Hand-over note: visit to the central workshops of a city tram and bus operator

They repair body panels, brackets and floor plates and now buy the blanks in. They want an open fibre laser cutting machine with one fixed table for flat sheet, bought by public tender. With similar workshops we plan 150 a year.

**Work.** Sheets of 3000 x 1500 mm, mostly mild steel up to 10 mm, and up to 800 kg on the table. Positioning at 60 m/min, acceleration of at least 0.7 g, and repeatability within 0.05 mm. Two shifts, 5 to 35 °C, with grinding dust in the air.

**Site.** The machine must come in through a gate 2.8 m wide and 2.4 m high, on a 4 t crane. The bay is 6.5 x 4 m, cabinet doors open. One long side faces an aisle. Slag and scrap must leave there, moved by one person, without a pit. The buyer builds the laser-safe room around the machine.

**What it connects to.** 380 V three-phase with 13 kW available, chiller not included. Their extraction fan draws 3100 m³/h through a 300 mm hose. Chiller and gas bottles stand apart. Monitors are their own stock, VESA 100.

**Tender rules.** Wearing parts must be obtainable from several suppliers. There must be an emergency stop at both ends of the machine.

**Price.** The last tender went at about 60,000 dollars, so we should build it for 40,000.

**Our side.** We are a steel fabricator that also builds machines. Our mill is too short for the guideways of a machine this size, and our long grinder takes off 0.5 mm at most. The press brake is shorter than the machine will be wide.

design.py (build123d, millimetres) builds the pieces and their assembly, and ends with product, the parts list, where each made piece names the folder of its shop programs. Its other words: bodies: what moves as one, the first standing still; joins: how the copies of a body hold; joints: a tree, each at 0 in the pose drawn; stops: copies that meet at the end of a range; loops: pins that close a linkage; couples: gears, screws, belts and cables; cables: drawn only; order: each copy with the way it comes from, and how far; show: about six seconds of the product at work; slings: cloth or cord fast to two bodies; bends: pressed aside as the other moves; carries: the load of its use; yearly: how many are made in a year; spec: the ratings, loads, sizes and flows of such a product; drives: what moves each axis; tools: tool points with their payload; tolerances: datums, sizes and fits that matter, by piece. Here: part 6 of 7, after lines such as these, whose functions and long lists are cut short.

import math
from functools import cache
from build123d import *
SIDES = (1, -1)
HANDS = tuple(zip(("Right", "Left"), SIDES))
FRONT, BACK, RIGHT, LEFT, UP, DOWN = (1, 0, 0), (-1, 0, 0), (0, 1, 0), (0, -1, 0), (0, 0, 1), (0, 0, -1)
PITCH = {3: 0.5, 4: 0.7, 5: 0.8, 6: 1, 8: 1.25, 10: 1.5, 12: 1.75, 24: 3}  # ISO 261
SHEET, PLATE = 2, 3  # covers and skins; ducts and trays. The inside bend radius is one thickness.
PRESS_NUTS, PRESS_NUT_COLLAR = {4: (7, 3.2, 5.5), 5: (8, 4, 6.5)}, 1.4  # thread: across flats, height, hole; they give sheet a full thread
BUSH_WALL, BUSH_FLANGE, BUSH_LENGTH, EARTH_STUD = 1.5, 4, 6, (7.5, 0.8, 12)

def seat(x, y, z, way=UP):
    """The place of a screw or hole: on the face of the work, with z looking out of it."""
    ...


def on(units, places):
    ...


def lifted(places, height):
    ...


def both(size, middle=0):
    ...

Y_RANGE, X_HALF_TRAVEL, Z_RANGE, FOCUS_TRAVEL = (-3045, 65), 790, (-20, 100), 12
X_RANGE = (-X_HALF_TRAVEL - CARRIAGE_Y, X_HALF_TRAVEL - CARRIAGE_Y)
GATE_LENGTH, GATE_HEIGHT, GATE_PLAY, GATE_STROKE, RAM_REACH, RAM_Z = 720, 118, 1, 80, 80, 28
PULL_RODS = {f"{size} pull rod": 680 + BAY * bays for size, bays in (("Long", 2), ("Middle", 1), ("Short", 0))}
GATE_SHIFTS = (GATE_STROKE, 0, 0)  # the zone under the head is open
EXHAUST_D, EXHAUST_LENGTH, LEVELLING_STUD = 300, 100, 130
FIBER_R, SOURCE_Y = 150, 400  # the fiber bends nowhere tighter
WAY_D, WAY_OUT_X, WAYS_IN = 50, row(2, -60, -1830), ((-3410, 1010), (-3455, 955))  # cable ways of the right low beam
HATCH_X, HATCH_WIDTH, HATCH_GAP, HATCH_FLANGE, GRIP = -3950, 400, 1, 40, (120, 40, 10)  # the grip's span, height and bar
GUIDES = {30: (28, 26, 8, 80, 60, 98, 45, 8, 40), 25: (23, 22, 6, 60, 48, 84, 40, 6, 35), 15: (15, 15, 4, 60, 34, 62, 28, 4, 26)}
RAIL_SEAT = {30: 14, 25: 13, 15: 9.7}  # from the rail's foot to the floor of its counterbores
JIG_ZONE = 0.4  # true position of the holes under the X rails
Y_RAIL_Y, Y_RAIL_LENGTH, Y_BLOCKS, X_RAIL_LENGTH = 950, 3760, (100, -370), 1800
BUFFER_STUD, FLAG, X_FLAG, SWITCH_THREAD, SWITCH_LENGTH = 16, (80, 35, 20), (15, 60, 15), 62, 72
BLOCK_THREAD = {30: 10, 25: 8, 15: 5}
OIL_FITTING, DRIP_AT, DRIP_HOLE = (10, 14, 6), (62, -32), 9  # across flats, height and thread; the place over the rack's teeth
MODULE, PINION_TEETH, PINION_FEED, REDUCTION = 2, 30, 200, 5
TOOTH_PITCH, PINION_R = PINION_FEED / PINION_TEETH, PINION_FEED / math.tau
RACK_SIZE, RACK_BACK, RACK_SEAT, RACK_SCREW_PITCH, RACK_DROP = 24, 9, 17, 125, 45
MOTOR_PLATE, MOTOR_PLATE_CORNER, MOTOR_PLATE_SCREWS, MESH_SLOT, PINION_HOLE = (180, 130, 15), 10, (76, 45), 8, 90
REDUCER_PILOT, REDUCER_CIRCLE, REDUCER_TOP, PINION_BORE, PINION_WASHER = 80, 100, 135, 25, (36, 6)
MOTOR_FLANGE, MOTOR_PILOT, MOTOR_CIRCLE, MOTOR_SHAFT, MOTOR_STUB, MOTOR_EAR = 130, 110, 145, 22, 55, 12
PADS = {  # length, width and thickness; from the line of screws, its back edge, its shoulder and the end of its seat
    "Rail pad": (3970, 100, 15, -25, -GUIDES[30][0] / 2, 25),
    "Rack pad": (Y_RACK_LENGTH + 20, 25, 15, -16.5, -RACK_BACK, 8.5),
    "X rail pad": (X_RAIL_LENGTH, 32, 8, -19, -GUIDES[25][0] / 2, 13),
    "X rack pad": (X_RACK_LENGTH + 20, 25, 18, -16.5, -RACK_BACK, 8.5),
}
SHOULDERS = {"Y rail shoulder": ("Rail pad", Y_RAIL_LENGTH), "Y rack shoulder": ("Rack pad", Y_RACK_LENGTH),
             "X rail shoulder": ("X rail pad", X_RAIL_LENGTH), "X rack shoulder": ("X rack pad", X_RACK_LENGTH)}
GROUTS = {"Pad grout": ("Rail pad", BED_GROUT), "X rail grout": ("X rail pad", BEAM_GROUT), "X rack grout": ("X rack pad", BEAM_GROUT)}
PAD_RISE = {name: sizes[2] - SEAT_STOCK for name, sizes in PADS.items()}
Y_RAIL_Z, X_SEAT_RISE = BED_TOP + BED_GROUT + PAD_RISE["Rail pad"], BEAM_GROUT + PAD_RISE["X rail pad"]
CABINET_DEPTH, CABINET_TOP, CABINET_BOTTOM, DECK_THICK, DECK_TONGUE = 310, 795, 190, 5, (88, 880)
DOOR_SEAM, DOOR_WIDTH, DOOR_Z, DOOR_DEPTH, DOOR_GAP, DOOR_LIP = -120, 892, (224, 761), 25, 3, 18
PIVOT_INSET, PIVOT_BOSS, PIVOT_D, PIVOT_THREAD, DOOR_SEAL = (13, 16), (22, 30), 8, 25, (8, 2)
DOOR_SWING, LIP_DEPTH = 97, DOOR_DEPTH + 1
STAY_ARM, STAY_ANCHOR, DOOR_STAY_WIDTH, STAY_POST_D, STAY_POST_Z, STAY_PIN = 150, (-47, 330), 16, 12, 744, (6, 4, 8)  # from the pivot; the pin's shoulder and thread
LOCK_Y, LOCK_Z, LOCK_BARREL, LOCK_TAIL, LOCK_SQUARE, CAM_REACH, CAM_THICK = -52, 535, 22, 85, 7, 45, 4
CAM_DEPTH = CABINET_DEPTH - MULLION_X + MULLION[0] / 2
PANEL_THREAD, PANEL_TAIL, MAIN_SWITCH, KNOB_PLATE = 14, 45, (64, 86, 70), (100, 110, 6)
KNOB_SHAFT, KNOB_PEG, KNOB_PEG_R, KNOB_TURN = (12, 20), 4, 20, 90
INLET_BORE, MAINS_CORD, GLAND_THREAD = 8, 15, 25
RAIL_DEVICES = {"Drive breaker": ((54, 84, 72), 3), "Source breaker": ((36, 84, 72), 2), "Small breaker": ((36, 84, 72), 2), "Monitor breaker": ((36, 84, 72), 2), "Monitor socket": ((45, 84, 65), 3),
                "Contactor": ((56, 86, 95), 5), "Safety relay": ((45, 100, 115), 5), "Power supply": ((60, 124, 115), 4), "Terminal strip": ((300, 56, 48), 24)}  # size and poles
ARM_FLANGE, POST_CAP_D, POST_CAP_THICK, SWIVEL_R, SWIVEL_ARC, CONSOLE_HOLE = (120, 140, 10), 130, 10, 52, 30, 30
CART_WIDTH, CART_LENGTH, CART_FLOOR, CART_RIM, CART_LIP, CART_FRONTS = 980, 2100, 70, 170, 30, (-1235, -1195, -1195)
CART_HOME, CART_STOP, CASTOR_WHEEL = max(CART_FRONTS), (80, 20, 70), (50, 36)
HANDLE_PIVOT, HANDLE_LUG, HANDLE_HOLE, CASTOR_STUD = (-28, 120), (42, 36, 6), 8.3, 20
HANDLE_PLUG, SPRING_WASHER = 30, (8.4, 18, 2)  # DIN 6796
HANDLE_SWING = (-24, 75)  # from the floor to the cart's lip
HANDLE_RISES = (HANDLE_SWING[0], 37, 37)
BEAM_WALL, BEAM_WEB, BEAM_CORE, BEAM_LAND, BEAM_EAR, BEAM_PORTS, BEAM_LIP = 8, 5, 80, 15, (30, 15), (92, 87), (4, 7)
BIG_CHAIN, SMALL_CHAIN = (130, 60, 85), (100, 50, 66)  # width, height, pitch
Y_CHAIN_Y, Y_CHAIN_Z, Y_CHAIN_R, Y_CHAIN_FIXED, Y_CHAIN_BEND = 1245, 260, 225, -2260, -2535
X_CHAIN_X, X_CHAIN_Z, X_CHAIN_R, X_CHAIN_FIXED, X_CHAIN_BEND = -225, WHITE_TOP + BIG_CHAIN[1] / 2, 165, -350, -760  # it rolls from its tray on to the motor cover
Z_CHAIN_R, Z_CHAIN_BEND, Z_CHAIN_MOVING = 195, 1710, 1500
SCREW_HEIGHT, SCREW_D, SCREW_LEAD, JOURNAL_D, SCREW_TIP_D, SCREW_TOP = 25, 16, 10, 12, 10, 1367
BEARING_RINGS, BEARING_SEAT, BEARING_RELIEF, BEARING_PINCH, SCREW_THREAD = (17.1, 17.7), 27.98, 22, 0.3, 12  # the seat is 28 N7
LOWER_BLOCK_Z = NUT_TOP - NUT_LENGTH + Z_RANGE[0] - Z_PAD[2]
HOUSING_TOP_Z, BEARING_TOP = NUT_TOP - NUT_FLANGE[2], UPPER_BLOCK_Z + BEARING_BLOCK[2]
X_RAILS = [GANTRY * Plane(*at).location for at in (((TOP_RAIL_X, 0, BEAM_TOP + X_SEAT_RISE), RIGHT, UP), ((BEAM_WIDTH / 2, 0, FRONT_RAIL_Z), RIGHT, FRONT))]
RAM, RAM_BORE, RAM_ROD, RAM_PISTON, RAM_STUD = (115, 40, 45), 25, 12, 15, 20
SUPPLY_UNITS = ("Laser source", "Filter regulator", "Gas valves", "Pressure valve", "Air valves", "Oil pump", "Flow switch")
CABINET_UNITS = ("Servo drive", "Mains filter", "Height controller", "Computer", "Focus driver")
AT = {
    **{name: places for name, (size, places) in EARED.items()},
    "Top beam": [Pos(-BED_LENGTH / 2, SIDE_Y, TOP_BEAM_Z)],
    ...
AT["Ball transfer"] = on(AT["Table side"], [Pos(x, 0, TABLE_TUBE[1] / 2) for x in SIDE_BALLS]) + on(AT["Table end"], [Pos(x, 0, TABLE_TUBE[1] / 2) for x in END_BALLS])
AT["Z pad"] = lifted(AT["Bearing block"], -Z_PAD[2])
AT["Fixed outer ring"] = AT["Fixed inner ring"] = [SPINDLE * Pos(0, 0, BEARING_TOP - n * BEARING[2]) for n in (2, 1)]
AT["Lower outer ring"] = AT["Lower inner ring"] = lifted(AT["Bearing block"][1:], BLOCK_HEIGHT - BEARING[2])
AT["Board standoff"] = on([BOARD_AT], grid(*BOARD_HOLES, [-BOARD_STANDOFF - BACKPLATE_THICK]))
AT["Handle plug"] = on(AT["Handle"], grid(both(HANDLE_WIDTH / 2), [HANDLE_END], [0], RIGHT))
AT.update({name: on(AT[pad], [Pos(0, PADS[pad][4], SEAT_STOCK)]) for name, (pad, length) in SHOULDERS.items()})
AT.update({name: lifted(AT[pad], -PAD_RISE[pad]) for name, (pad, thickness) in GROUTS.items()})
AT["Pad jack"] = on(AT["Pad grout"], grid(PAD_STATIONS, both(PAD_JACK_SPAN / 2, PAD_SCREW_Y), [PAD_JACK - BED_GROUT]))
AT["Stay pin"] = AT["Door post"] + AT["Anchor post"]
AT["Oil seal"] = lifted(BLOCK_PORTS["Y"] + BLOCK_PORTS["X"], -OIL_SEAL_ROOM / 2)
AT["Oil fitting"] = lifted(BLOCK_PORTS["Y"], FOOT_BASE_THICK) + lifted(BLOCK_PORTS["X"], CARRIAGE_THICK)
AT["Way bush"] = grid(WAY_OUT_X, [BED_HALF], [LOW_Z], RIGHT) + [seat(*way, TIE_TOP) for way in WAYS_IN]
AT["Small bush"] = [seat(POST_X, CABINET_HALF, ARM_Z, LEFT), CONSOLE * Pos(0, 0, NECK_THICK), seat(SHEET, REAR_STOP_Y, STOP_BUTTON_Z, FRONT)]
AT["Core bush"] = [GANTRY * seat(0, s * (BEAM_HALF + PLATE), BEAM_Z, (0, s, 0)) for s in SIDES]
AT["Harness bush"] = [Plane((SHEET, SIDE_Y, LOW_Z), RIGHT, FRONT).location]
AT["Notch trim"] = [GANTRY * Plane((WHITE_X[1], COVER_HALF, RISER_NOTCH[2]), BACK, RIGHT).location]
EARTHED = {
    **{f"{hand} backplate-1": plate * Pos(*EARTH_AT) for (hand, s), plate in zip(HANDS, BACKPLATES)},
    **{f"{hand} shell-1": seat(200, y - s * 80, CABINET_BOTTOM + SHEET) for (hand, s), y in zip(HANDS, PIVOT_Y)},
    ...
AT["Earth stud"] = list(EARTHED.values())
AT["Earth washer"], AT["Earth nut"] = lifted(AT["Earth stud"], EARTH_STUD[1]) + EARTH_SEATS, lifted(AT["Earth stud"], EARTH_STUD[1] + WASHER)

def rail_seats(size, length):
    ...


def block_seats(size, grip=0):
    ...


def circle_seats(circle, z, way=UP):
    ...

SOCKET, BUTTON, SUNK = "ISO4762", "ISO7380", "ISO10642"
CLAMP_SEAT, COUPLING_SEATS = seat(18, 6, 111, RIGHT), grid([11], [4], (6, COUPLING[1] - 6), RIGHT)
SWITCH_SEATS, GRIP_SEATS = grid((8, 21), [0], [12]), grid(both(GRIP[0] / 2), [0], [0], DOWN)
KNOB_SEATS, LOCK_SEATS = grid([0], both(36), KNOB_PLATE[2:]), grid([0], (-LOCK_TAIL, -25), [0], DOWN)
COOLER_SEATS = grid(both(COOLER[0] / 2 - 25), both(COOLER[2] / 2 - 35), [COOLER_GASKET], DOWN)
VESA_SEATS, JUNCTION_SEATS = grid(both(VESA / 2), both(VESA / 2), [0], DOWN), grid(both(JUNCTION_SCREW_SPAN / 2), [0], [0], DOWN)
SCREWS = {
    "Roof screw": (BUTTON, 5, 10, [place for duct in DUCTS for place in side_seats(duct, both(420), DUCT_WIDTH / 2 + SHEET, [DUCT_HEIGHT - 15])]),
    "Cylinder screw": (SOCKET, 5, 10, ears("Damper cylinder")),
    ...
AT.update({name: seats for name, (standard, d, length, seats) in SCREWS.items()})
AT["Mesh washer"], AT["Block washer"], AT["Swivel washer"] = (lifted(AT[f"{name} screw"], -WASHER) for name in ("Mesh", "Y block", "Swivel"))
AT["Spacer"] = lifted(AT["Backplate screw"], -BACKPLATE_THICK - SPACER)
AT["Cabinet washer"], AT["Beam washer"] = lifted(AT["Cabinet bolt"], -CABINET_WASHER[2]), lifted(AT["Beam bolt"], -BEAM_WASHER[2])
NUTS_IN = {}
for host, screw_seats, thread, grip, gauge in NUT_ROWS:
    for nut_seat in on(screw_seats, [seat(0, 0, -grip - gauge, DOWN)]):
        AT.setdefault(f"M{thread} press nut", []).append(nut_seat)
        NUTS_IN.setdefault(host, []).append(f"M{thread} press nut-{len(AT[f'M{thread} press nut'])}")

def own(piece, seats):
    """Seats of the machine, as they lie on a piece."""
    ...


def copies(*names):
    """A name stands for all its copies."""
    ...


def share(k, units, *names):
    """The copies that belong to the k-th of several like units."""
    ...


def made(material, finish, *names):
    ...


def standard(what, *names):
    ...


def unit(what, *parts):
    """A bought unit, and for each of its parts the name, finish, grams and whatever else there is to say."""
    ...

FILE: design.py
def threads(seats, d, length, male=False, pitch=None):
    return {"threads": [{"male": male, "d": d, "pitch": pitch or PITCH[d], "from": [*place.position], "to": [*(place * Pos(0, 0, -length)).position]} for place in seats]}


S235, DC01, TOOLING_PLATE = "mild steel S235", "steel DC01", "aluminium 6061-T6"
DARK, GREY, WHITE, RED, BLACK = "#2e2f31 paint", "#55565a paint", "#eeeae0 paint", "#c0202c paint", "#18181a paint"
ZINC, STEEL, ALUMINIUM, NYLON, RUBBER, DEVICE = "zinc steel", "steel", "aluminium", "black plastic", "black rubber", "light grey plastic"
CLOTH_FOLDS, LINKS = {"material": "fabric"}, {"material": "PA6", "flexible": True}
BARREL, PANEL_NUT = threads([seat(0, 0, 0)], 22, PANEL_THREAD, True, 1.5), threads([seat(0, 0, 6)], 22, 6, pitch=1.5)

TOP_BEAMS, TAIL_WALLS, X_PADS, PINS = ("Top beam", "Left top beam"), ("Right tail wall", "Left tail wall"), ("X rail pad", "X rack pad"), ("Carriage pin", "Z base pin", "Z mount pin", "Head pin")
BED_STEEL = (*TOP_BEAMS, "Right low beam", "Left low beam", "Front post", "Post", "Leg", "Foot plate", "Front member", "Cross member", "Rear member", "Front tie", "Tie", "Rear tie", "Ridge", "Lifting lug",
             "Hopper end", "Hopper side", "Duct", "Duct tail", *TAIL_WALLS, "Duct cap", "Limit flag", "Table seat", "Shelf", "Bulkhead", "Bearer", "Bellows guide", "Cart stop")
FOOT_BASES = ("Right foot base", "Left foot base")
PIECES = {
    **made(S235, DARK, *BED_STEEL, "Table side", "Table end", "Table tie", "Table lug", "Comb", "Deck", *FOOT_BASES, "Foot wall", "Foot rib", "Foot top", "Tow arm", "Cover stay", *PADS, *SHOULDERS, *PULL_RODS),
    **made(S235, "blackened steel", "Y stop", "X stop", "Y striker", "X striker", "X flag", "Mesh block", "Chain plate", "Pinion washer", "Bearing cap"),
    **made(S235, "blackened steel", "Slat"),  # bare, and dark with mill scale
    **made(S235, BLACK, "Cart pan", "Cart side", "Handle lug", "Handle", "Handle plug"),
    **made(S235, WHITE, "Right cabinet end", "Left cabinet end", "Mullion", "Pivot boss", "Arm flange", "Console arm", "Console post", "Post cap", "Screen neck", "Exhaust spigot", "Cover strap", "Cheek strap",
           "Cleat", "Gusset", "Door post", "Anchor post"),
    **made(S235, ZINC, "Right backplate", "Left backplate", "Lock cam", "Door stay"),
    **made(DC01, DARK, "Duct roof", "Rear deck", "Hatch", "Y tray", "X tray"),
    **made(DC01, GREY, "Left skin", "Right skin", "Rear skin", "Right rear skin", "Hose cover", "Hose cover end", "Feed cover", "Feed cover front", "Feed cover back"),
    **made(DC01, WHITE, "Right shell", "Left shell", "Cabinet front", "Right door", "Left door", "Rear panel", "Keyboard tray",
           "Right motor cover", "Left motor cover", "Cable riser", "Riser floor", "Right housing side", "Left housing side", "Housing cheek", "Housing lid", "Hood", "Cap half"),
    **made(DC01, RED, "Right end plate", "Left end plate", "Right end cover", "Left end cover", "Hood panel"),
    **made("galvanised steel DX51D", ZINC, "Damper gate"),
    **made(TOOLING_PLATE, ALUMINIUM, "Motor plate", "Carriage top", "Carriage front", "Z base", "Bearing block", "Nut housing", "Z motor mount", "Z slide"),
    **made("aluminium 6063-T6", ALUMINIUM, "Beam"),
    **made("FR4", "green plastic", "Interface board"),

    **{name: {"bought": f"{kind} M{d}x{length}", "finish": ZINC if kind == BUTTON and name != "Skin screw" else "blackened steel"} for name, (kind, d, length, seats) in SCREWS.items()},
    **standard("ISO4035 M24", "Foot nut"),
    **standard("ISO4035 M12x1", "Y switch nut", "X switch nut"),
    **standard("ISO4032 M6", "Earth nut"),
    **standard("ISO7040 M8", "Handle nut"),
    **standard("ISO4032 M8", "Gate nut"),
    **standard("ISO4026 M8x16", "Pad jack"),
    **standard("ISO7089 M10", "Beam washer"),
    **standard("ISO2338 6x24", *PINS),
    **unit("diamond locating pin 5.98 x 9, shank 6 x 15, hardened and ground", ("Diamond pin", STEEL, 4)),
    **standard("ORING 6x1.5", "Oil seal"),
    **unit("hardened washer DIN 6340 M8", ("Gate washer", "blackened steel", 11)),
    **unit("large washer ISO 7093 M10", ("Cabinet washer", ZINC, 12)),
    **unit("shoulder screw 6 x 4, M5", ("Stay pin", STEEL, 5, threads([seat(0, 0, 0)], 5, STAY_PIN[2], True))),
    **unit("compression fitting M6 for 4 mm tube, with thread seal", *[(name, "brass", 8, threads([seat(0, 0, 0)], 6, OIL_FITTING[2], True)) for name in ("Oil fitting", "Drip fitting")]),
    **unit("bow handle 120, M5", ("Hatch grip", BLACK, 40, threads(GRIP_SEATS, 5, 12))),
    **{name: {"bought": "filled epoxy machine grout, 130 MPa, cured in place", "finish": "grey plastic", "grams": grams} for name, grams in
       (("Pad grout", 3150), ("X rail grout", 230), ("X rack grout", 170), ("Beam sole", 180))},
    **standard("ISO7089 M8", "Mesh washer", "Block washer", "Swivel washer", "Pivot washer"),
    **standard("ISO7089 M6", "Earth washer"),
    **unit("all-metal lock nut ISO 7042 M12", ("Castor nut", ZINC, 17, threads([seat(0, 0, 12)], 12, 12))),
    **unit("bearing lock nut M12 x 1, with locking screw", ("Screw nut", STEEL, 14, threads([seat(0, 0, SCREW_THREAD - 1)], 12, SCREW_THREAD - 1, pitch=1))),
    **unit("conical spring washer DIN 6796 M8", ("Handle washer", STEEL, 3)),  # drawn flat; set to 3 kN it holds the handle with 20 N m
    **{name: part for d, (across_flats, height, collar) in PRESS_NUTS.items() for name, part in unit(
        f"hexagon self-clinching nut M{d}", (f"M{d} press nut", ZINC, 0.3 * height, threads([seat(0, 0, height)], d, height + PRESS_NUT_COLLAR))).items()},
    **unit("weld stud ISO 13918 PT M6 x 12", ("Earth stud", "copper", 3, threads([seat(0, 0, EARTH_STUD[2])], 6, EARTH_STUD[2] - EARTH_STUD[1], True))),
    **{name: {"bought": f"rubber cable bush for a {d} hole", "finish": RUBBER, "material": "rubber", "grams": 8} for name, d in
       (("Way bush", WAY_D), ("Small bush", CONSOLE_HOLE), ("Core bush", BEAM_CORE - 2 * BEAM_WEB))},
    **unit("rubber edge trim, cut to length", *[(name, RUBBER, 10, {"material": "rubber"}) for name in ("Harness bush", "Notch trim", "Window trim")]),
    **unit("self-adhesive EPDM lip seal, cut to length", *[(name, RUBBER, grams, {"material": "rubber EPDM", "flexible": True}) for name, grams in (("Long seal", 45), ("Short seal", 14))]),
    **standard("ISO2338 8x30", "Dowel"),
    **standard("STANDOFF M3x12", "Board standoff"),
    **unit("deep groove ball bearing 6001 2RS", ("Lower outer ring", STEEL, 14), ("Lower inner ring", STEEL, 7)),
    **unit("angular contact ball bearing 7001 2RS", ("Fixed outer ring", STEEL, 14), ("Fixed inner ring", STEEL, 7)),
    **unit("set screw M10 x 40 with long dog point, locking patch", ("Pivot pin", STEEL, 20, threads([seat(0, 0, 0)], 10, PIVOT_THREAD, True))),
    **unit("spacer sleeve 6.6 x 14 x 15", ("Spacer", ZINC, 14)),
    **unit("levelling foot M24, 30 kN", ("Levelling foot", ZINC, 1100, threads([seat(0, 0, LEVELLING_STUD)], 24, LEVELLING_STUD - 36, True))),
    **unit("polyurethane buffer 30 x 40, 90 Shore A, M8 stud", *[(name, RUBBER, 50, threads([seat(0, 0, 0)], 8, BUFFER_STUD, True)) for name in ("Y buffer", "X buffer")]),
    **unit("polyurethane stop ring 18 x 28 x 15", ("Z pad", RUBBER, 7, {"material": "rubber"})),
    **unit("ball transfer unit CY-25A, two-hole flange", ("Ball transfer", "chrome", 170)),
    **unit("machine castor 50 x 36, ball bearing, M12 stud, 200 kg", ("Castor", ZINC, 420, threads([seat(0, 0, CART_FLOOR + CASTOR_STUD)], 12, CASTOR_STUD, True))),
    **unit("steel sheet 1 x 1000 x 1250", ("Work sheet", STEEL, 9800, {"prop": True})),

    **{name: part for axis, size, rail, guide in (("Y", 30, 16800, 880), ("X", 25, 5800, 510), ("Z", 15, 490, 180)) for name, part in unit(
        f"linear guide HGH{size}CA", (f"{axis} rail", STEEL, rail), (f"{axis} block", STEEL, guide, threads(block_seats(size), GUIDES[size][7], BLOCK_THREAD[size]))).items()},
    **unit("helical rack and pinion set, module 2, hardened and ground, quality 6", ("Y rack", STEEL, 13200), ("X rack", STEEL, 6870), ("Pinion", STEEL, 500)),
    **unit("planetary reducer 115, ratio 5, 230 N m",
           ("Reducer case", ALUMINIUM, 3900, threads(circle_seats(REDUCER_CIRCLE, MOTOR_PLATE[2], DOWN) + circle_seats(MOTOR_CIRCLE, REDUCER_TOP), 8, 17)),
           ("Reducer output", STEEL, 1700, threads([seat(0, 0, -RACK_DROP, DOWN)], 8, 22)), ("Reducer input", STEEL, 600, threads(lifted([CLAMP_SEAT], -6.75), 6, 18))),
    **unit("AC servo motor 1.5 kW, 2000 rpm, 7.2 N m, 400 V 4.6 A, with 23 bit encoder", ("Y stator", BLACK, 5600), ("Y rotor", STEEL, 1900)),
    **unit("AC servo motor 1 kW, 2000 rpm, 4.8 N m, 400 V 3.2 A, with 23 bit encoder", ("X stator", BLACK, 4700), ("X rotor", STEEL, 1500)),
    **unit("AC servo motor 400 W, 3000 rpm, 1.27 N m, 400 V 1.4 A, with 24 V brake and 23 bit encoder", ("Z stator", BLACK, 1400), ("Z rotor", STEEL, 400)),
    **unit("ball screw SFU1610 with machined ends", ("Ball screw", STEEL, 430, threads([seat(0, 0, BEARING_TOP + SCREW_THREAD - LOWER_BLOCK_Z)], 12, SCREW_THREAD + 1, True, 1)), ("Ball nut", STEEL, 240)),
    **unit("clamp coupling 10 to 14, 6 N m", ("Coupling", ALUMINIUM, 60, threads(lifted(COUPLING_SEATS, -4.5), 4, 8))),
    **unit("inductive limit switch M12, range 4 mm, 24 V 10 mA, NC", *[(name, "chrome", 35, threads([seat(0, 0, SWITCH_THREAD)], 12, SWITCH_THREAD, True, 1)) for name in ("Y switch", "X switch")]),
    **unit("flat inductive limit switch, range 4 mm, 24 V 10 mA, NC", ("Z switch", NYLON, 20)),
    **unit("autofocus laser cutting head, 2 kW, QBH, with 24 V focus motor and capacitive height sensor",
           ("Cutting head", ALUMINIUM, 2950), ("Window drawer", BLACK, 90), ("Protective window", "clear", 6), ("Collimator", "clear", 9), ("Focus carriage", BLACK, 60),
           ("Focus lens", "clear", 9), ("Ceramic ring", "white plastic", 14), ("Locking ring", "chrome", 22), ("Nozzle", "copper", 32)),
    **unit("air cylinder 25 x 80, double acting, 6 bar", ("Damper cylinder", ALUMINIUM, 380), ("Damper piston", STEEL, 150, threads([seat(RAM_STUD, 0, 0, FRONT)], 8, RAM_STUD, True))),

    **unit("folded bellows 210 x 107, flame-resistant, with a gliding stiffener in each fold and end frames", ("Y front bellows", BLACK, 1300, CLOTH_FOLDS), ("Y rear bellows", BLACK, 1300, CLOTH_FOLDS),
           ("Y bed frame", BLACK, 260), ("Y gantry frame", BLACK, 260)),
    **unit("folded bellows 295 x 270, flame-resistant, with a gliding stiffener in each fold and end frames", ("X right bellows", BLACK, 1300, CLOTH_FOLDS), ("X left bellows", BLACK, 1300, CLOTH_FOLDS),
           ("X beam frame", BLACK, 380), ("X carriage frame", BLACK, 380)),
    **{name: part for axis, chain, radius, grams in (("Y", BIG_CHAIN, Y_CHAIN_R, 4700), ("X", BIG_CHAIN, X_CHAIN_R, 3000), ("Z", SMALL_CHAIN, Z_CHAIN_R, 1200)) for name, part in unit(
        f"covered drag chain {chain[0]} x {chain[1]}, R{radius}, with end brackets and strain relief combs", (f"{axis} chain", NYLON, grams, LINKS), (f"{axis} chain foot", NYLON, 70), (f"{axis} chain flange", NYLON, 70)).items()},

    **unit(f"fiber laser source 1.5 kW, 1080 nm, 220 V 23 A, water-cooled, with key switch, stop button, two-channel interlock and armoured fiber for bends of radius {FIBER_R}", ("Laser source", WHITE, 38000)),
    **unit("filter regulator G1/4, 10 bar, with pressure switch", ("Filter regulator", ALUMINIUM, 550)),
    **unit("solenoid valve block for oxygen, nitrogen and air, 30 bar, 24 V 3 x 8 W, with check valves", ("Gas valves", "brass", 1600)),
    **unit("proportional pressure valve, 30 bar, 24 V 3 W, 0 to 10 V", ("Pressure valve", DEVICE, 400)),
    **unit("valve island, three 5/2 valves, 24 V 3 x 2 W", ("Air valves", ALUMINIUM, 500)),
    **unit("central oil pump 2 l, 24 V 30 W, with level switch", ("Oil pump", DEVICE, 2500)),
    **unit("piston distributor for oil, three metered outlets of 0.1 ml", ("Foot distributor", "brass", 130)),
    **unit("piston distributor for oil, five metered outlets of 0.1 ml", ("Carriage distributor", "brass", 200)),
    **unit("water flow switch, opens under 1 l/min, 24 V 0.5 A", ("Flow switch", "brass", 300)),
    **unit("panel socket 22 mm, four poles, 24 V", ("Alarm socket", NYLON, 25, BARREL)),
    **unit("panel socket 22 mm, eight poles, 24 V", ("Room socket", NYLON, 25, BARREL)),
    **unit("bulkhead tube fitting M22, 40 bar, with nut", ("Service inlet", "chrome", 60, BARREL), ("Inlet nut", "chrome", 12, PANEL_NUT)),
    **unit("cable gland M25, 11 to 17 mm, with nut", ("Mains gland", NYLON, 22, threads([seat(0, 0, 0)], GLAND_THREAD, PANEL_THREAD, True, 1.5)),
           ("Gland nut", NYLON, 3, threads([seat(0, 0, 6)], GLAND_THREAD, 6, pitch=1.5))),
    **unit("emergency stop button 22 mm, two NC contacts", ("Stop button", "red plastic", 60, BARREL)),
    **unit("push button 22 mm, NO", ("Push button", NYLON, 35, BARREL)),
    **unit("pilot lamp 22 mm, LED 24 V 20 mA", ("Power lamp", "red plastic", 25, BARREL)),
    **unit("ring nut M22 x 1.5", ("Ring nut", NYLON, 2, PANEL_NUT)),
    **unit("main switch, three poles and neutral, 400 V 40 A, lockable", ("Main switch", DEVICE, 280, threads(lifted(KNOB_SEATS, -6), 4, 12)),
           ("Main switch plate", NYLON, 50), ("Main switch knob", NYLON, 40)),
    **unit("cabinet air conditioner, 300 W cooling, 220 V 220 W, with fans and thermostat", ("Cooler", WHITE, 16000, threads(COOLER_SEATS, 6, 15)),
           ("Cooler gasket", BLACK, 150), ("Cooler grille", DEVICE, 90), ("Cooler latch", NYLON, 8), ("Cooler display", "#5a2226 plastic", 40), ("Cooler plate", ALUMINIUM, 27)),
    **unit("cabinet lever lock with key", ("Lock case", "chrome", 150, threads(LOCK_SEATS, 4, 7.5)), ("Lock handle", "chrome", 120, threads([seat(0, 0, -CAM_DEPTH - CAM_THICK, DOWN)], 5, 13))),
    **unit("AC servo drive, 380 V, to 1.5 kW, 16 A peak, with fan, braking resistor, dynamic brake, quick-stop input and safe torque off", ("Servo drive", "#3a3a3a plastic", 1700)),
    **unit("mains filter, 3 x 400 V 20 A", ("Mains filter", ZINC, 900)),
    **unit("capacitive height controller, 24 V 12 W", ("Height controller", BLACK, 500)),
    **unit("servo driver for the focus motor, 24 V 50 W, pulse input", ("Focus driver", BLACK, 250)),
    **unit("industrial PC with motion card, 24 V 60 W, fanless", ("Computer", ALUMINIUM, 3200)),
    **unit("circuit breaker, three poles, 400 V C16", ("Drive breaker", DEVICE, 330)),
    **unit("circuit breaker, two poles, 230 V C32", ("Source breaker", DEVICE, 220)),
    **unit("circuit breaker, two poles, 230 V C10", ("Small breaker", DEVICE, 220)),
    **unit("residual-current breaker with overload trip, two poles, 230 V C6, 30 mA", ("Monitor breaker", DEVICE, 220)),
    **unit("rail socket with earth, 230 V 10 A, of the buyer's pattern", ("Monitor socket", DEVICE, 80)),
    **unit("contactor, four poles, 400 V 40 A, mirror contact, coil 24 V 5 W", ("Contactor", DEVICE, 560)),
    **unit("safety relay, two channels, 24 V 4 W, four contacts that open at once and two after 0.2 s", ("Safety relay", "yellow plastic", 330)),
    **unit("power supply, 220 V to 24 V 10 A", ("Power supply", ALUMINIUM, 950)),
    **unit("terminal strip, 24 poles with earth, 32 A", ("Terminal strip", DEVICE, 450)),
    **unit("top-hat rail 35 x 7.5", ("Hat rail", ZINC, 230)),
    **unit("slotted wiring duct 40 x 50", ("Trunking", DEVICE, 260)),
    **unit("sensor distribution box, four ports, 24 V", ("Junction box", NYLON, 90, threads(JUNCTION_SEATS, 5, 11))),
    **unit("monitor 21.5 inch, 24 V 25 W, VESA 100", ("Screen", NYLON, 3600, threads(VESA_SEATS, 4, 10)), ("Screen glass", "#dfe6ea plastic", 600)),
    **unit("wireless mouse", ("Mouse", NYLON, 90)),
}

# What moves as one

GEAR_SIDES = ("right", "left", "x")
DRIVE_CASE = ("Motor plate", "Reducer case", "Reducer screw", "Motor screw", "Mesh screw", "Mesh washer", "Mesh block", "Mesh block screw", "Draw screw", "Drip fitting")
EARTH_LUGS = copies("Earth washer")[len(EARTHED):]
BODIES = {
    "frame": copies("Top beam"),

    "gantry": copies(
        "Y block", "Y block screw", "Block washer", *FOOT_BASES, "Foot wall", "Foot rib", "Foot top", "Beam", "Dowel", "Beam bolt", "X rail", "X rail screw", "X rack", "X rack screw", "X stop",
        "X stop screw", "X buffer", "X flag", "X tray", "X tray screw", "Y switch", "Y switch nut", "Y stator", *share(0, 3, *DRIVE_CASE), *share(1, 3, *DRIVE_CASE),
        "Right end plate", "Left end plate", "End plate screw", "Right end cover", "Left end cover", "End cover screw", "Cover top screw", "Right motor cover", "Left motor cover",
        "Motor cover screw", "Cable riser", "Riser screw", "Y front bellows", "Y rear bellows", "Y gantry frame", "Y gantry frame screw", "X beam frame", "X beam frame screw",
        "Y chain", "Y chain flange", "Y chain flange screw", "X chain foot", "X chain foot screw", "Cover stay", "Stay screw", "Skirt screw", "Core bush", "Notch trim",
        *X_PADS, "X rail shoulder", "X rack shoulder", "X rail grout", "X rack grout", "Beam sole", "Beam washer", "X flag screw", "Y striker", "Y striker screw", "Tow arm", "Riser floor",
        "Foot distributor", *copies("Distributor screw")[:4], *share(0, 2, "Oil seal", "Oil fitting")),
    "carriage": copies(
        "X block", "Top block screw", "Front block screw", "Carriage top", "Carriage front", "Carriage screw", "X switch", "X switch nut", "X stator", *share(2, 3, *DRIVE_CASE),
        "Z base", "Z base screw", "Z rail", "Z rail screw", "Bearing block", "Bearing block screw", "Bearing cap", "Bearing cap screw", "Fixed outer ring", "Lower outer ring",
        "Z pad", "Z motor mount", "Z mount screw", "Z stator", "Z motor screw", "Z switch", "Z switch screw", "Right housing side", "Left housing side", "Housing screw",
        "Housing cheek", "Cheek strap", "Cheek screw", "Brace screw", "Housing lid", "Lid screw", "Cover strap", "Strap screw", "Hood", "Hood screw", "Hood panel", "Hood panel screw", "Cap half", "Cap screw", "Junction box", "Junction screw",
        "X right bellows", "X left bellows", "X carriage frame", "X carriage frame screw", "X chain", "X chain flange", "X chain flange screw", "Z chain flange", "Z chain flange screw",
        "Earth screw-1", EARTH_LUGS[0], "X striker", "X striker screw", *PINS[:3], "Carriage distributor", *copies("Distributor screw")[4:], *share(1, 2, "Oil seal", "Oil fitting")),
    "slide": copies(
        "Z block", "Z block screw", "Z slide", "Z flag", "Nut housing", "Nut housing screw", "Ball nut", "Ball nut screw", "Chain plate", "Chain plate screw", "Cutting head",
        "Head screw", "Window drawer", "Protective window", "Collimator", "Ceramic ring", "Locking ring", "Nozzle", "Z chain", "Z chain foot", "Z chain foot screw",
        "Earth screw-2", EARTH_LUGS[1], "Head pin", "Diamond pin"),
    "lens": copies("Focus carriage", "Focus lens"),
    "z screw": copies("Ball screw", "Fixed inner ring", "Lower inner ring", "Screw nut", "Coupling", "Coupling screw", "Z rotor"),
    **{f"{side} pinion": share(k, 3, "Reducer output", "Pinion", "Pinion washer", "Pinion screw") for k, side in enumerate(GEAR_SIDES)},
    **{f"{side} rotor": share(k, 3, "Reducer input", "Hub screw") + [copies("Y rotor", "X rotor")[k]] for k, side in enumerate(GEAR_SIDES)},
    **{f"damper {k + 1}": share(k, 3, "Damper gate", "Gate washer", "Gate screw", "Damper piston", "Gate nut") + copies(rod) for k, rod in enumerate(PULL_RODS)},
    "right door": copies("Right door", "Lock case", "Lock screw", "Door post-1", "Stay pin-1"),
    "left door": copies("Left door", "Door post-2", "Stay pin-2"),
    "right stay": ["Door stay-1"],
    "left stay": ["Door stay-2"],
    "lock": copies("Lock handle", "Lock cam", "Cam screw"),
    "main switch": copies("Main switch knob"),
    **{f"cart {k + 1}": share(k, 3, "Cart pan", "Cart side", "Castor", "Castor nut", "Handle lug") for k in range(3)},
    **{f"handle {k + 1}": share(k, 3, "Handle", "Handle plug", "Handle washer", "Handle bolt", "Handle nut") for k in range(3)},
    **{f"hatch {k + 1}": share(k, 2, "Hatch", "Hatch grip", "Grip screw") for k in range(2)},
}
STUDS_ON = {host: [f"Earth {part}-{k + 1}" for part in ("stud", "washer", "nut")] for k, host in enumerate(EARTHED)}
for members in BODIES.values():
    members += [rider for host in members for rider in NUTS_IN.get(host, []) + STUDS_ON.get(host, [])]


def place_of(copy):
    name, number = copy.rsplit("-", 1)
    return AT[name][int(number) - 1]


def point_of(copy):
    return place_of(copy).position


def to_nearest(kind, names, others):
    return [[copy, min(copies(*others), key=lambda other: (point_of(other) - point_of(copy)).length), kind] for copy in copies(*names)]


def to_all(kind, names, others):
    return [[copy, other, kind] for copy in copies(*names) for other in copies(*others)]


LOW_BEAMS, MEMBERS, SHELLS = ("Right low beam", "Left low beam"), ("Front member", "Cross member", "Rear member"), ("Right shell", "Left shell")
JOINS = [
    *to_nearest("weld", ("Front post", "Post", "Hopper side", "Table seat", "Bellows guide"), TOP_BEAMS),
    *to_nearest("weld", ["Limit flag"], ["Rail pad"]),
    *to_nearest("weld", ("Front post", "Post", "Leg", "Cart stop"), LOW_BEAMS),
    *to_nearest("weld", ["Foot plate"], ["Leg"]),
    *to_all("weld", MEMBERS, TOP_BEAMS),
    *to_all("weld", ("Front tie", "Tie", "Rear tie"), LOW_BEAMS),
    *to_nearest("weld", ("Ridge", "Lifting lug", "Hopper end"), MEMBERS),
    *[[duct, tie, "weld"] for duct, tie in zip(copies("Duct"), copies("Tie"))],
    *to_all("weld", ["Shelf"], ("Tie-3", "Rear tie", *LOW_BEAMS)),
    *to_all("weld", TAIL_WALLS, ("Shelf", "Duct tail")),
    *to_all("weld", ["Bulkhead"], ("Tie-3", "Cross member-3")),
    *to_all("weld", ["Bearer"], ("Cross member-3", "Rear member")),
    *[[piece, pad, "weld"] for piece, pad in zip(copies("Rack pad", *SHOULDERS), copies("Rail pad", *PADS))],
    *[[grout, piece, "glue"] for grout, *pieces in zip(copies(*GROUTS), copies("Rail pad", *X_PADS), copies(*TOP_BEAMS) + 3 * copies("Beam")) for piece in pieces],
    *to_all("glue", ["Beam sole"], ["Beam"]),
    *[[cleat, wall, "weld"] for cleat, wall in zip(copies("Cleat"), copies("Right cabinet end", "Left cabinet end", "Gusset"))],
    *[[post, sheet, "weld"] for post, sheet in zip(copies("Door post", "Anchor post", "Gusset"), copies("Right door", "Left door", *SHELLS, "Left shell"))],
    *to_all("weld", ("Feed cover front", "Feed cover back"), ["Feed cover"]),
    *to_all("weld", ["Tow arm"], ("Right foot base", "Foot wall-2")),
    ["Hose cover end-1", "Hose cover-1", "weld"], ["Riser floor-1", "Cable riser-1", "weld"],
    ["Duct cap-1", "Duct-1", "weld"], ["Exhaust spigot-1", "Rear panel-1", "weld"],
    *to_all("weld", ("Table end", "Table tie"), ["Table side"]),
    *[join for k in (0, 1) for join in to_all("weld", share(k, 2, "Comb"), copies("Table tie")[2 * k:2 * k + 3])],
    *[[comb, end, "weld"] for k, end in enumerate(copies("Table end")) for comb in share(k, 2, "Comb")],
    *to_nearest("weld", ["Table lug"], ["Table side"]),
    *[join for k in (0, 1) for join in to_all("rests", share(k, 2, "Slat"), share(k, 2, "Comb"))],
    *to_all("rests", ["Work sheet"], ("Slat-31", "Slat-44")),
    *to_all("weld", ("Left shell", "Right cabinet end", "Cabinet front", "Pivot boss-1", "Pivot boss-2"), ["Right shell"]),
    *to_all("weld", ("Left cabinet end", "Cabinet front", "Mullion", "Pivot boss-3", "Pivot boss-4"), ["Left shell"]),
    *to_all("weld", ("Right cabinet end", "Left cabinet end", "Pivot boss"), ["Cabinet front"]),
    *to_all("glue", ("Long seal", "Short seal"), ["Cabinet front"]),
    *to_all("weld", ("Arm flange", "Console post"), ["Console arm"]),
    ["Post cap-1", "Console post-1", "weld"], ["Mouse-1", "Keyboard tray-1", "rests"],
    *[join for k in range(3) for join in to_all("weld", share(k, 3, "Cart side", "Handle lug"), share(k, 3, "Cart pan"))],
    *[join for k in (0, 1) for join in to_all("weld", share(k, 2, "Foot wall", "Foot rib"), [FOOT_BASES[k], f"Foot top-{k + 1}"])],
    *to_nearest("weld", ["Handle plug"], ["Handle"]),
    *[[stud, host, "weld"] for host, (stud, lug, nut) in STUDS_ON.items()],
    *[[nut, sheet, "press"] for sheet, nuts in NUTS_IN.items() for nut in nuts],  # the sheet flows into the collar's undercut, which is left undrawn
    *to_all("glue", ["Way bush"], ["Right low beam"]),
    *[[bush, wall, "glue"] for bush, wall in zip(copies("Small bush", "Core bush", "Harness bush", "Notch trim", "Window trim"), copies(
        "Right cabinet end", "Screen neck", "Left shell", "Right end plate", "Left end plate", "Right shell", "Right motor cover", "Right rear skin"))],
    *[join for pins, piece in zip(("Dowel", *PINS), ("Beam", "Carriage top", "Carriage front", "Z base", "Z slide")) for join in to_all("press", [pins], [piece])],
    *to_all("press", ["Diamond pin"], ["Z slide"]),
    *to_all("press", ["Board standoff"], ["Right backplate"]),
    *to_nearest("snap", RAIL_DEVICES, ["Hat rail"]),
    *to_nearest("clamp", ("Y rotor", "X rotor"), ["Reducer input"]),
    *to_all("clamp", ["Coupling"], ("Ball screw", "Z rotor")),
    *to_nearest("glue", ["Z pad"], ["Bearing block"]),
    ["Lower inner ring-1", "Ball screw-1", "press"],  # the journal is k5, drawn at its nominal size
    *to_nearest("press", ("Fixed outer ring", "Lower outer ring"), ["Bearing block"]),
    *[join for axis in "YXZ" for join in to_all("snap", [f"{axis} chain"], (f"{axis} chain foot", f"{axis} chain flange"))],
    *[[bellows, frame, "glue"] for k, bellows in enumerate(copies("Y front bellows", "Y rear bellows")) for frame in share(k, 4, "Y bed frame", "Y gantry frame")],
    *[[bellows, frame, "glue"] for k, bellows in enumerate(copies("X right bellows", "X left bellows")) for frame in share(k, 2, "X beam frame", "X carriage frame")],
]


def joint(name, kind, carrier, body, copy, axis, travel=None, **more):
    return {"name": name, "type": kind, "on": carrier, "moves": body, "at": [*point_of(copy)], "axis": axis, **({"range": travel} if travel else {}), **more}


CARRIERS = ("gantry", "gantry", "carriage")
JOINTS = [
    joint("Y", "slide", "frame", "gantry", "Y block-1", FRONT, Y_RANGE),
    joint("X", "slide", "gantry", "carriage", "X block-1", RIGHT, X_RANGE),
    joint("Z", "slide", "carriage", "slide", "Z block-1", UP, Z_RANGE),
    joint("focus", "slide", "slide", "lens", "Focus lens-1", UP, both(FOCUS_TRAVEL)),
    joint("z screw", "hinge", "carriage", "z screw", "Fixed inner ring-1", UP),
    *[joint(f"{side} {part}", "hinge", CARRIERS[k], f"{side} {part}", f"Reducer case-{k + 1}", UP) for k, side in enumerate(GEAR_SIDES) for part in ("pinion", "rotor")],
    *[joint(f"damper {k + 1}", "slide", "frame", f"damper {k + 1}", f"Damper piston-{k + 1}", FRONT, (-shift, GATE_STROKE - shift)) for k, shift in enumerate(GATE_SHIFTS)],
    joint("right door", "hinge", "frame", "right door", "Pivot pin-1", UP, (0, DOOR_SWING), after={"lock": 90}, holds_by="hand"),
    joint("left door", "hinge", "frame", "left door", "Pivot pin-3", DOWN, (0, DOOR_SWING), after={"lock": 90, "right door": 90}, holds_by="hand"),
    *[joint(f"{hand} stay", "hinge", f"{hand} door", f"{hand} stay", f"Stay pin-{k + 1}", UP) for k, hand in enumerate(("right", "left"))],
    joint("lock", "hinge", "right door", "lock", "Lock handle-1", FRONT, (0, 90), holds_by=["Lock handle-1", "Lock case-1"]),
    joint("main switch", "hinge", "frame", "main switch", "Main switch knob-1", FRONT, (0, KNOB_TURN), holds_by=["Main switch knob-1", "Main switch-1"]),
    *[joint(f"cart {k + 1}", "slide", "frame", f"cart {k + 1}", f"Cart pan-{k + 1}", LEFT, (front - CART_HOME, CART_LENGTH), loose=True) for k, front in enumerate(CART_FRONTS)],
    *[joint(f"hatch {k + 1}", "slide", "frame", f"hatch {k + 1}", f"Hatch-{k + 1}", UP, (0, 2 * HATCH_FLANGE), loose=True) for k in range(2)],
    *[joint(f"handle {k + 1}", "hinge", f"cart {k + 1}", f"handle {k + 1}", f"Handle-{k + 1}", BACK, [end - rise for end in HANDLE_SWING],
            holds_by=[f"Handle-{k + 1}", f"Handle lug-{2 * k + 1}"]) for k, rise in enumerate(HANDLE_RISES)],
]
LOOPS = [{"between": [f"{hand} stay", "frame"], "type": "slot", "at": [*point_of(f"Anchor post-{k + 1}")], "axis": UP, "along": [*place_of(f"Door stay-{k + 1}").x_axis.direction]}
         for k, hand in enumerate(("right", "left"))]
STOP_PAIRS = {**{axis: (travel, *[(f"{axis} striker-{k}", f"{axis} buffer-{k}") for k in (2, 1)]) for axis, travel in (("Y", Y_RANGE), ("X", X_RANGE))},
              **{f"{hand} door": ([DOOR_SWING], (f"Door stay-{k + 1}", f"Stay pin-{k + 3}")) for k, hand in enumerate(("right", "left"))},
              **{f"cart {k + 1}": ([front - CART_HOME], share(k, 3, "Cart pan", "Cart stop")) for k, front in enumerate(CART_FRONTS)},
              "Z": (Z_RANGE, ("Ball nut-1", "Z pad-2"), ("Ball nut-1", "Z pad-1")), "focus": (both(FOCUS_TRAVEL), *[("Focus carriage-1", "Cutting head-1")] * 2),
              "main switch": ((0, KNOB_TURN), *[("Main switch knob-1", "Main switch plate-1")] * 2),
              **{f"damper {k + 1}": ((-shift, GATE_STROKE - shift), *[share(k, 3, "Damper piston", "Damper cylinder")] * 2) for k, shift in enumerate(GATE_SHIFTS)}}
COUPLES = [
    *[{"follows": f"{side} pinion", "drive": axis, "ratio": hand * 360 / PINION_FEED, "between": [f"Pinion-{k + 1}", copies("Y rack", "X rack")[k]], "unit": True}
      for k, (side, axis, hand) in enumerate(zip(GEAR_SIDES, "YYX", (-1, 1, -1)))],
    *[{"follows": f"{side} rotor", "drive": f"{side} pinion", "ratio": REDUCTION, "between": share(k, 3, "Reducer input", "Reducer output"), "unit": True} for k, side in enumerate(GEAR_SIDES)],
    {"follows": "z screw", "drive": "Z", "ratio": -360 / SCREW_LEAD, "between": ["Ball screw-1", "Ball nut-1"], "unit": True},
]


def drive(axis, motor, newtons, speed, overload=3, **more):
    return {"joint": axis, "by": copies(*motor), "rated": round(newtons), "peak": round(overload * newtons), "speed": speed, **more}


RACK_NEWTONS, SCREW_NEWTONS = 0.95 * REDUCTION * 1000 / PINION_R, 0.9 * math.tau * 1000 / SCREW_LEAD  # for each N m of the motor
DRIVEN = [
    drive("Y", ("Y stator-1", "Y rotor-1"), 2 * 7.2 * RACK_NEWTONS, 1000),
    drive("X", ("X stator", "X rotor"), 4.8 * RACK_NEWTONS, 1000),
    drive("Z", ("Z stator", "Z rotor"), 1.27 * SCREW_NEWTONS, 500, brake=True),
    drive("focus", ("Cutting head", "Focus carriage"), 20, 100, 2.5),
    *[drive(f"damper {k + 1}", share(k, 3, "Damper cylinder", "Damper piston"), 0.6 * math.pi / 4 * (RAM_BORE ** 2 - RAM_ROD ** 2), 200, 1) for k in range(3)],
]


# Tolerances

def true_positions(places, zone):
    return {"features": [{"at": [*place.position], "position": zone} for place in places]}


# One bushed jig of a rail's whole length drills beam and pads, at 20 C. The X rails are ordered with their holes true within 0.5, so that all screws go in.
X_RAIL_HOLES = lifted(rail_seats(25, X_RAIL_LENGTH), -RAIL_SEAT[25])
TOLERANCES = {
    "X rail pad": true_positions(lifted(X_RAIL_HOLES, -PAD_RISE["X rail pad"] / 2), JIG_ZONE),
    "Beam": true_positions(own("Beam", on(X_RAILS, lifted(X_RAIL_HOLES, -X_SEAT_RISE - BEAM_LAND / 2))), JIG_ZONE),
}


# Order of assembly

# Press nuts and earth studs go in at the bench; these pieces take theirs within a larger group
IN_GROUPS = copies(*SHELLS, "Rear panel", "Right backplate", "Right door", "Left door", "Right foot base")
AT_THE_BENCH = [host for host in {**NUTS_IN, **STUDS_ON} if host not in IN_GROUPS]


def fetched(*names):
    return [f"@{copy} fitted" if copy in AT_THE_BENCH else copy for copy in copies(*names)]


def put(way, travel, *names):
    return [{"put": fetched(*names), "from": way, "travel": travel}]


def in_turn(way, travel, *names):
    return [step for copy in copies(*names) for step in put(way, travel, copy)]


def led(path, *names):
    return [{"put": fetched(*names), "path": path}]


def driven(*names, travel=None):
    """Screws, nuts and studs go in along their own axes."""
    steps = []
    for name in names:
        ways = {}
        for copy in copies(name):
            ways.setdefault(tuple(round(part, 4) for part in place_of(copy).z_axis.direction), []).append(copy)
        length = SCREWS.get(name.rsplit("-", 1)[0], (0, 0, 20))[2]
        steps += [step for way, alike in ways.items() for step in put(way, travel or length + 2, *alike)]
    return steps


def in_through_left(name):
    return led([[-20, 0, 0], [0, -300, 0], [300, 0, 0]], name)


def aside(name, first, *steps):
    return [{"group": name, "steps": [{"put": copies(*first)}, *sum(steps, [])]}]


def fittings(*names):
    return [step for host in copies(*names) for step in driven(*NUTS_IN.get(host, []), travel=8) + driven(*STUDS_ON.get(host, []), travel=15)]


def drive_set(k, away):
    """Plate, reducer, pinion and motor are built aside, lowered beside the rack and drawn into mesh."""
    name = f"{GEAR_SIDES[k]} drive"
    plate, case, hub, output, pinion, washer = (share(k, 3, part)[0] for part in ("Motor plate", "Reducer case", "Reducer input", "Reducer output", "Pinion", "Pinion washer"))
    motor = copies("Y stator", "X stator")[k], copies("Y rotor", "X rotor")[k]
    return (aside(name, [plate], driven(*share(k, 3, "Drip fitting")), put(UP, 100, case, hub, output), put(DOWN, 40, *share(k, 3, "Reducer screw")), put(DOWN, 40, pinion), put(DOWN, 20, washer),
                  driven(*share(k, 3, "Pinion screw")), put(UP, 80, *motor), put(UP, 200, *share(k, 3, "Motor screw")), driven(*share(k, 3, "Hub screw"), travel=100))
            + put(UP, 50, *share(k, 3, "Mesh block")) + driven(*share(k, 3, "Mesh block screw")) + led([[6 * part for part in away], [0, 0, 600]], f"@{name}")
            + put(UP, 320, *share(k, 3, "Mesh washer")) + put(UP, 320, *share(k, 3, "Mesh screw")) + driven(*share(k, 3, "Draw screw")))


def gantry_foot(k):
    name = f"{GEAR_SIDES[k]} foot"
    return aside(name, [FOOT_BASES[k]], fittings(FOOT_BASES[k]), put(UP, 50, *share(k, 2, "Foot wall")), put(UP, 200, *share(k, 2, "Foot rib")), put(UP, 50, *share(k, 2, "Foot top")),
                 put(RIGHT, 100, "Tow arm") * (k == 0), put(UP, 300, *share(k, 2, "Y switch")), driven(*share(k, 2, "Y switch nut"), travel=250),
                 led([[0, 0, 15], [100, 0, 0]], f"Oil fitting-{2 * k + 1}"), driven(f"Oil fitting-{2 * k + 2}"), put(UP, 50, *share(k, 2, "Foot distributor")), driven(*share(k, 3, "Distributor screw")),
                 put(FRONT, 50, f"Y striker-{2 * k + 1}"), put(BACK, 50, f"Y striker-{2 * k + 2}"), driven(*share(k, 2, "Y striker screw"))) + put(UP, 200, f"@{name}")


def poured(*names):
    return [{"put": copies(*names), "in_place": "poured"}]


def bed_pad(k):
    name = f"{GEAR_SIDES[k]} pad"
    return aside(name, share(k, 2, "Rail pad"), put(UP, 30, *share(k, 2, "Limit flag")), put(UP, 30, *share(k, 2, "Rack pad", "Y rail shoulder")),
                 put(UP, 30, *share(k, 2, "Y rack shoulder")), driven(*share(k, 2, "Pad jack"))) + put(UP, 200, f"@{name}")


def seated_beam():
    """The grout is spread first, and the jig presses the pads into it."""
    pads, shoulders, grouts = (copies(f"X rail {part}", f"X rack {part}") for part in ("pad", "shoulder", "grout"))
    welded = [step for pad, shoulder in zip(pads, shoulders) for step in aside(f"{pad} welded", [pad], driven(shoulder))]
    bedded = [poured(grout) + put([*place_of(pad).z_axis.direction], 50, f"@{pad} welded") for pad, grout in zip(pads, grouts)]
    return welded + aside("seated beam", ["Beam"], *bedded, poured("Beam sole"), put(DOWN, 40, "Dowel")) + put(UP, 200, "@seated beam")


def hatch_set(k):
    return aside(f"hatch set {k + 1}", share(k, 2, "Hatch"), put(UP, 30, *share(k, 2, "Hatch grip")), driven(*share(k, 2, "Grip screw"))) + put(UP, 200, f"@hatch set {k + 1}")


def door_fittings(k):
    return put(BACK, 50, f"Door post-{k + 1}") + put(BACK, 50, f"Door stay-{k + 1}") + driven(f"Stay pin-{k + 1}") + fittings(f"{HANDS[k][0]} door")


def slag_cart(k):
    name, (left_side, right_side) = f"slag cart {k + 1}", share(k, 3, "Cart side")
    pan_steps = aside(name, share(k, 3, "Cart pan"), put(BACK, 50, left_side), put(FRONT, 50, right_side), put(LEFT, 50, *share(k, 3, "Handle lug")), put(DOWN, 50, *share(k, 3, "Castor")),
                      put(UP, 120, *share(k, 3, "Castor nut")))
    return (pan_steps + put(LEFT, 2300, f"@{name}") + aside(f"{name} handle", share(k, 3, "Handle"), driven(*share(k, 3, "Handle plug"), travel=HANDLE_PLUG + 5))
            + put(LEFT, 100, f"@{name} handle") + driven(*share(k, 3, "Handle washer", "Handle bolt", "Handle nut")))


HEAD_PARTS = ("Cutting head", "Window drawer", "Protective window", "Collimator", "Focus carriage", "Focus lens", "Ceramic ring", "Locking ring", "Nozzle")
ORDER = sum([
    *[aside(f"{host} fitted", [host], fittings(host)) for host in AT_THE_BENCH],
    [{"put": ["Right low beam-1"]}], put(LEFT, 200, "Front tie", "Tie", "Rear tie"), put(LEFT, 200, "Left low beam"), put(DOWN, 100, "Leg"), put(DOWN, 100, "Foot plate"),
    put(UP, 200, "Front post", "Post", "Shelf"), in_turn(UP, 300, "Duct", *TAIL_WALLS, "Duct tail", "Duct cap", "Bulkhead"), put(UP, 200, *TOP_BEAMS), put(UP, 400, *MEMBERS), put(UP, 600, "Hopper end"),
    put(UP, 600, "Hopper side"), put(UP, 200, "Ridge", "Lifting lug", "Bearer", "Bellows guide", "Table seat"), put(DOWN, 50, "Cart stop", "Foot nut"), put(DOWN, 150, "Levelling foot"),
    bed_pad(0), bed_pad(1), driven("Pad screw"), poured("Pad grout"), driven("Way bush"),

    led([[-GATE_STROKE / 2, 0, 0], [0, 0, 500]], "Damper gate"), put(UP, 300, "Gate washer"), put(BACK, 3600, *PULL_RODS), driven("Gate screw"), put(UP, 400, "Duct roof"), driven("Roof screw"),
    put(BACK, 30, "Gate nut"), led([[-30, 0, 0], [0, 0, 500]], "Damper cylinder", "Damper piston"), put(UP, 500, "Cylinder screw"),
    put(UP, 500, *SUPPLY_UNITS), put(UP, 500, "Supply unit screw"), led([[0, 0, 1], [-1300, 0, 0]], "Rear deck"), driven("Rear deck screw", "Bearer screw"),

    put(UP, 100, "Y rail", "Y rack"), driven("Y rail screw", "Y rack screw", travel=60), put(FRONT, 1000, "Y block-2", "Y block-4"), put(FRONT, 500, "Y block-1", "Y block-3"),
    put(UP, 100, "Y stop"), driven("Y stop screw", travel=70), driven("Y buffer"),

    aside("table", ["Table side-1"], put(LEFT, 100, "Table end", "Table tie"), put(LEFT, 100, "Table side-2"), put(UP, 150, *share(0, 2, "Comb")), put(UP, 150, *share(1, 2, "Comb")),
          put(DOWN, 50, "Table lug"), put(UP, 50, "Ball transfer"), driven("Transfer screw")),
    put(UP, 200, "@table"), driven("Table bolt"), put(UP, 150, "Slat"),

    aside("rear wall", ["Rear panel"], fittings("Rear panel"), driven("Exhaust spigot"), driven("Service inlet", "Inlet nut", "Alarm socket", "Stop button-2", *copies("Ring nut")[4:6], travel=60)),
    put(BACK, 100, "@rear wall"), driven("Rear panel screw"),
    aside("cabinet", ["Right shell"], put(LEFT, 100, "Left shell"), put(RIGHT, 50, "Right cabinet end"), put(LEFT, 50, "Left cabinet end"), put(FRONT, 400, "Cleat", "Anchor post"),
          put(FRONT, 400, "Gusset"), put(FRONT, 100, "Mullion", "Pivot boss"), fittings(*SHELLS), put(FRONT, 50, "Cabinet front")),
    put(FRONT, 200, "@cabinet"), driven("Cabinet washer", "Cabinet bolt", "Harness bush", "Small bush-3"),
    *[led([[30, 0, 0], [0, across, 0], [400, 0, 0]], *share(k, 3, "Cleat bolt")) for k, across in enumerate((-400, 200, 200))],
    *[led([[*(-12 * place_of(seal).y_axis.direction)], [100, 0, 0]], seal) for seal in copies("Long seal", "Short seal")],
    put(LEFT, 100, "Cooler", "Cooler gasket", "Cooler grille", "Cooler latch", "Cooler display", "Cooler plate"), led([[0, 150, 0], [0, 0, 20], [400, 0, 0]], "Cooler screw"),
    aside("console", ["Arm flange"], put(RIGHT, 50, "Console arm"), put(UP, 100, "Console post"), put(UP, 50, "Post cap"), put(UP, 50, "Keyboard tray"), put(UP, 50, "Screen neck"),
          driven("Swivel washer", "Swivel screw", "Small bush-2"), put([*place_of("Screen-1").z_axis.direction], 50, "Screen", "Screen glass"), driven("Screen screw")),
    put(RIGHT, 100, "@console"), led([[0, -30, 0], [0, 0, 30], [0, -370, 0], [400, 0, 0]], "Arm screw"), driven("Small bush-1"), put(UP, 50, "Mouse"),
    driven("Mains gland", "Stop button-1", "Push button", "Power lamp", "Room socket", travel=55), led([[0, 200, 0], [400, 0, 0]], "Ring nut-7"), led([[0, -400, 0], [400, 0, 0]], "Gland nut"), led([[-60, 0, 0], [0, -300, 0], [400, 0, 0]], *copies("Ring nut")[:4], "Main switch"),
    put(FRONT, 50, "Main switch plate", "Main switch knob"), driven("Knob screw"),
    aside("control plate", ["Right backplate"], put(BACK, 30, "Board standoff"), fittings("Right backplate")), put(FRONT, 400, "Spacer"), led([[20, 0, 0], [0, 0, -5], [400, 0, 0]], "@control plate", "Left backplate"), driven("Backplate screw"),
    put(FRONT, 400, "Trunking", "Hat rail", *CABINET_UNITS, "Interface board"),
    driven("Trunking screw", "Hat rail screw", "Device screw", "Board screw", travel=400), put(FRONT, 400, *RAIL_DEVICES),
    put(FRONT, 100, "Pivot washer"), aside("lockable door", ["Right door"], door_fittings(0), put(FRONT, 80, "Lock case", "Lock handle"), driven("Lock screw")), put(FRONT, 100, "@lockable door"),
    in_through_left("Lock cam"), in_through_left("Cam screw"), led([[0, 0, -40], [0, -800, 0], [300, 0, 0]], "Stay pin-3"), aside("plain door", ["Left door"], door_fittings(1)),
    [{"put": ["@plain door"], "turn": {"at": [CABINET_DEPTH - LIP_DEPTH - SHEET, DOOR_SEAM + DOOR_LIP, 0], "axis": UP, "angle": 2}, "path": [[0, -DOOR_LIP - 2, 0], [100, 0, 0]]}],
    [{"put": ["Stay pin-4"], "path": [[0, 0, -40], [80, 0, 0], [0, 0, 300]], "aside": dict.fromkeys(BODIES["left door"], [150, 0, 0])}],  # with the door held ajar
    driven("Pivot pin", travel=50), put(UP, 50, "Deck"), driven("Deck screw"),
    put(RIGHT, 50, "Right skin", "Right rear skin"), put(LEFT, 50, "Left skin", "Rear skin"), driven("Skin screw", "Window trim"), put(RIGHT, 50, "Y tray"), driven("Y tray screw"),

    driven(*share(0, 2, "Oil seal")), gantry_foot(0), gantry_foot(1), driven("Block washer", "Y block screw", travel=240), drive_set(0, RIGHT), drive_set(1, LEFT),
    seated_beam(), driven("Beam washer", "Beam bolt"), put(UP, 50, "X rail-1", "X rack"), put(FRONT, 50, "X rail-2"), driven("X rail screw", "X rack screw", travel=50),
    put(RIGHT, 1300, "X block-1", "X block-3"), put(RIGHT, 1200, "X block-2", "X block-4"), put(UP, 50, "X stop", "X flag"), driven("X stop screw", "X buffer", "X flag screw"),
    put(BACK, 50, "X tray", "Cover stay"), driven("X tray screw", "Stay screw", *share(1, 2, "Oil seal")),
    aside("saddle", ["Carriage top"], put(UP, 100, "X switch", "Carriage distributor"), driven("X switch nut", travel=50), put(DOWN, 30, "X striker"),
          driven("X striker screw", "Carriage pin", *share(2, 3, "Distributor screw"))), put(UP, 100, "@saddle"),
    driven("Top block screw", EARTH_LUGS[0], "Earth screw-1"), put(FRONT, 50, "Carriage front"), driven("Front block screw", "Carriage screw", "Z base pin", *share(1, 2, "Oil fitting")),
    drive_set(2, BACK),

    put(FRONT, 50, "Z base"), driven("Z base screw", "Z mount pin"), put(FRONT, 50, "Z rail"), driven("Z rail screw"), put(UP, 400, "Z block-1", "Z block-3"), put(UP, 300, "Z block-2", "Z block-4"),
    aside("spindle", ("Ball screw", "Ball nut"), put(DOWN, 150, "Nut housing"), driven("Ball nut screw"), put(UP, 120, "Z pad-1"), put(UP, 100, "Bearing block-1"),
          put(UP, 80, "Fixed outer ring-1", "Fixed inner ring-1"), put(UP, 80, "Fixed outer ring-2", "Fixed inner ring-2"), put(UP, 60, "Bearing cap-1"), driven(*share(0, 2, "Bearing cap screw")),
          put(UP, 60, "Screw nut"), put(UP, 40, "Coupling"), put(DOWN, 60, "Z pad-2"), put(DOWN, 50, "Bearing block-2"), put(DOWN, 40, "Lower outer ring", "Lower inner ring"),
          put(DOWN, 20, "Bearing cap-2"), driven(*share(1, 2, "Bearing cap screw"))),
    put(FRONT, 100, "@spindle"), driven("Bearing block screw"), put(UP, 50, "Z motor mount"), driven("Z mount screw"), put(UP, 60, "Z stator", "Z rotor"), driven("Z motor screw"),
    driven("Coupling screw", travel=80), put(FRONT, 50, "Z slide"), driven("Z block screw", "Nut housing screw", "Z flag", "Z switch", "Z switch screw", EARTH_LUGS[1], "Earth screw-2"),
    put(FRONT, 50, "Chain plate"), driven("Chain plate screw"), put(FRONT, 80, "Z chain foot"), driven("Z chain foot screw"), driven("Head pin", "Diamond pin"), put(FRONT, 200, *HEAD_PARTS), driven("Head screw"),

    led([[0, -40, 0], [0, 0, 800]], "Left housing side"), put(RIGHT, 250, "Junction box"), driven("Junction screw", "X chain flange", "X chain flange screw"),
    led([[0, 40, 0], [0, 0, 800]], "Right housing side"), driven("Housing screw"), *[led([[0, -25 * s, 0], [0, 0, 400]], strap) for s, strap in zip(SIDES, copies("Cheek strap"))],
    put(FRONT, 400, "Housing cheek"), driven("Cheek screw", "Brace screw"),
    put(FRONT, 200, "Cover strap"), driven("Strap screw"), put(UP, 400, "Housing lid"), driven("Lid screw"),
    driven("Z chain flange", "Z chain flange screw"), put(FRONT, 300, "Hood"), driven("Hood screw"), put(UP, 150, "Cap half"), driven("Cap screw"), put(FRONT, 100, "Hood panel"),
    driven("Hood panel screw"), put(UP, 300, "Z chain"), put(UP, 100, "X chain foot"), driven("X chain foot screw"), put(UP, 500, "X chain"),
    put(RIGHT, 100, "Right end plate"), put(LEFT, 100, "Left end plate"), driven("End plate screw", "Core bush"), put(UP, 300, "X beam frame"),
    *[led([[0, 10 * s, 0], [0, 0, 300], [300, 0, 0]], frame) for s, frame in zip(SIDES, copies("X carriage frame"))],
    driven("X beam frame screw", "X carriage frame screw"), put(UP, 300, "X right bellows"), led([[0, 0, 300], [300, 0, 0]], "X left bellows"),
    led([[320, 0, 0], [0, 0, 700]], "Right end cover", "Left end cover"), driven("End cover screw", "Cover top screw"),
    aside("riser", fetched("Cable riser"), put(DOWN, 30, "Riser floor")), put(RIGHT, 250, "@riser"), driven("Riser screw"),
    aside("trimmed cover", fetched("Right motor cover"), driven("Notch trim")), put(BACK, 400, "@trimmed cover", "Left motor cover"), driven("Motor cover screw", "Skirt screw"),
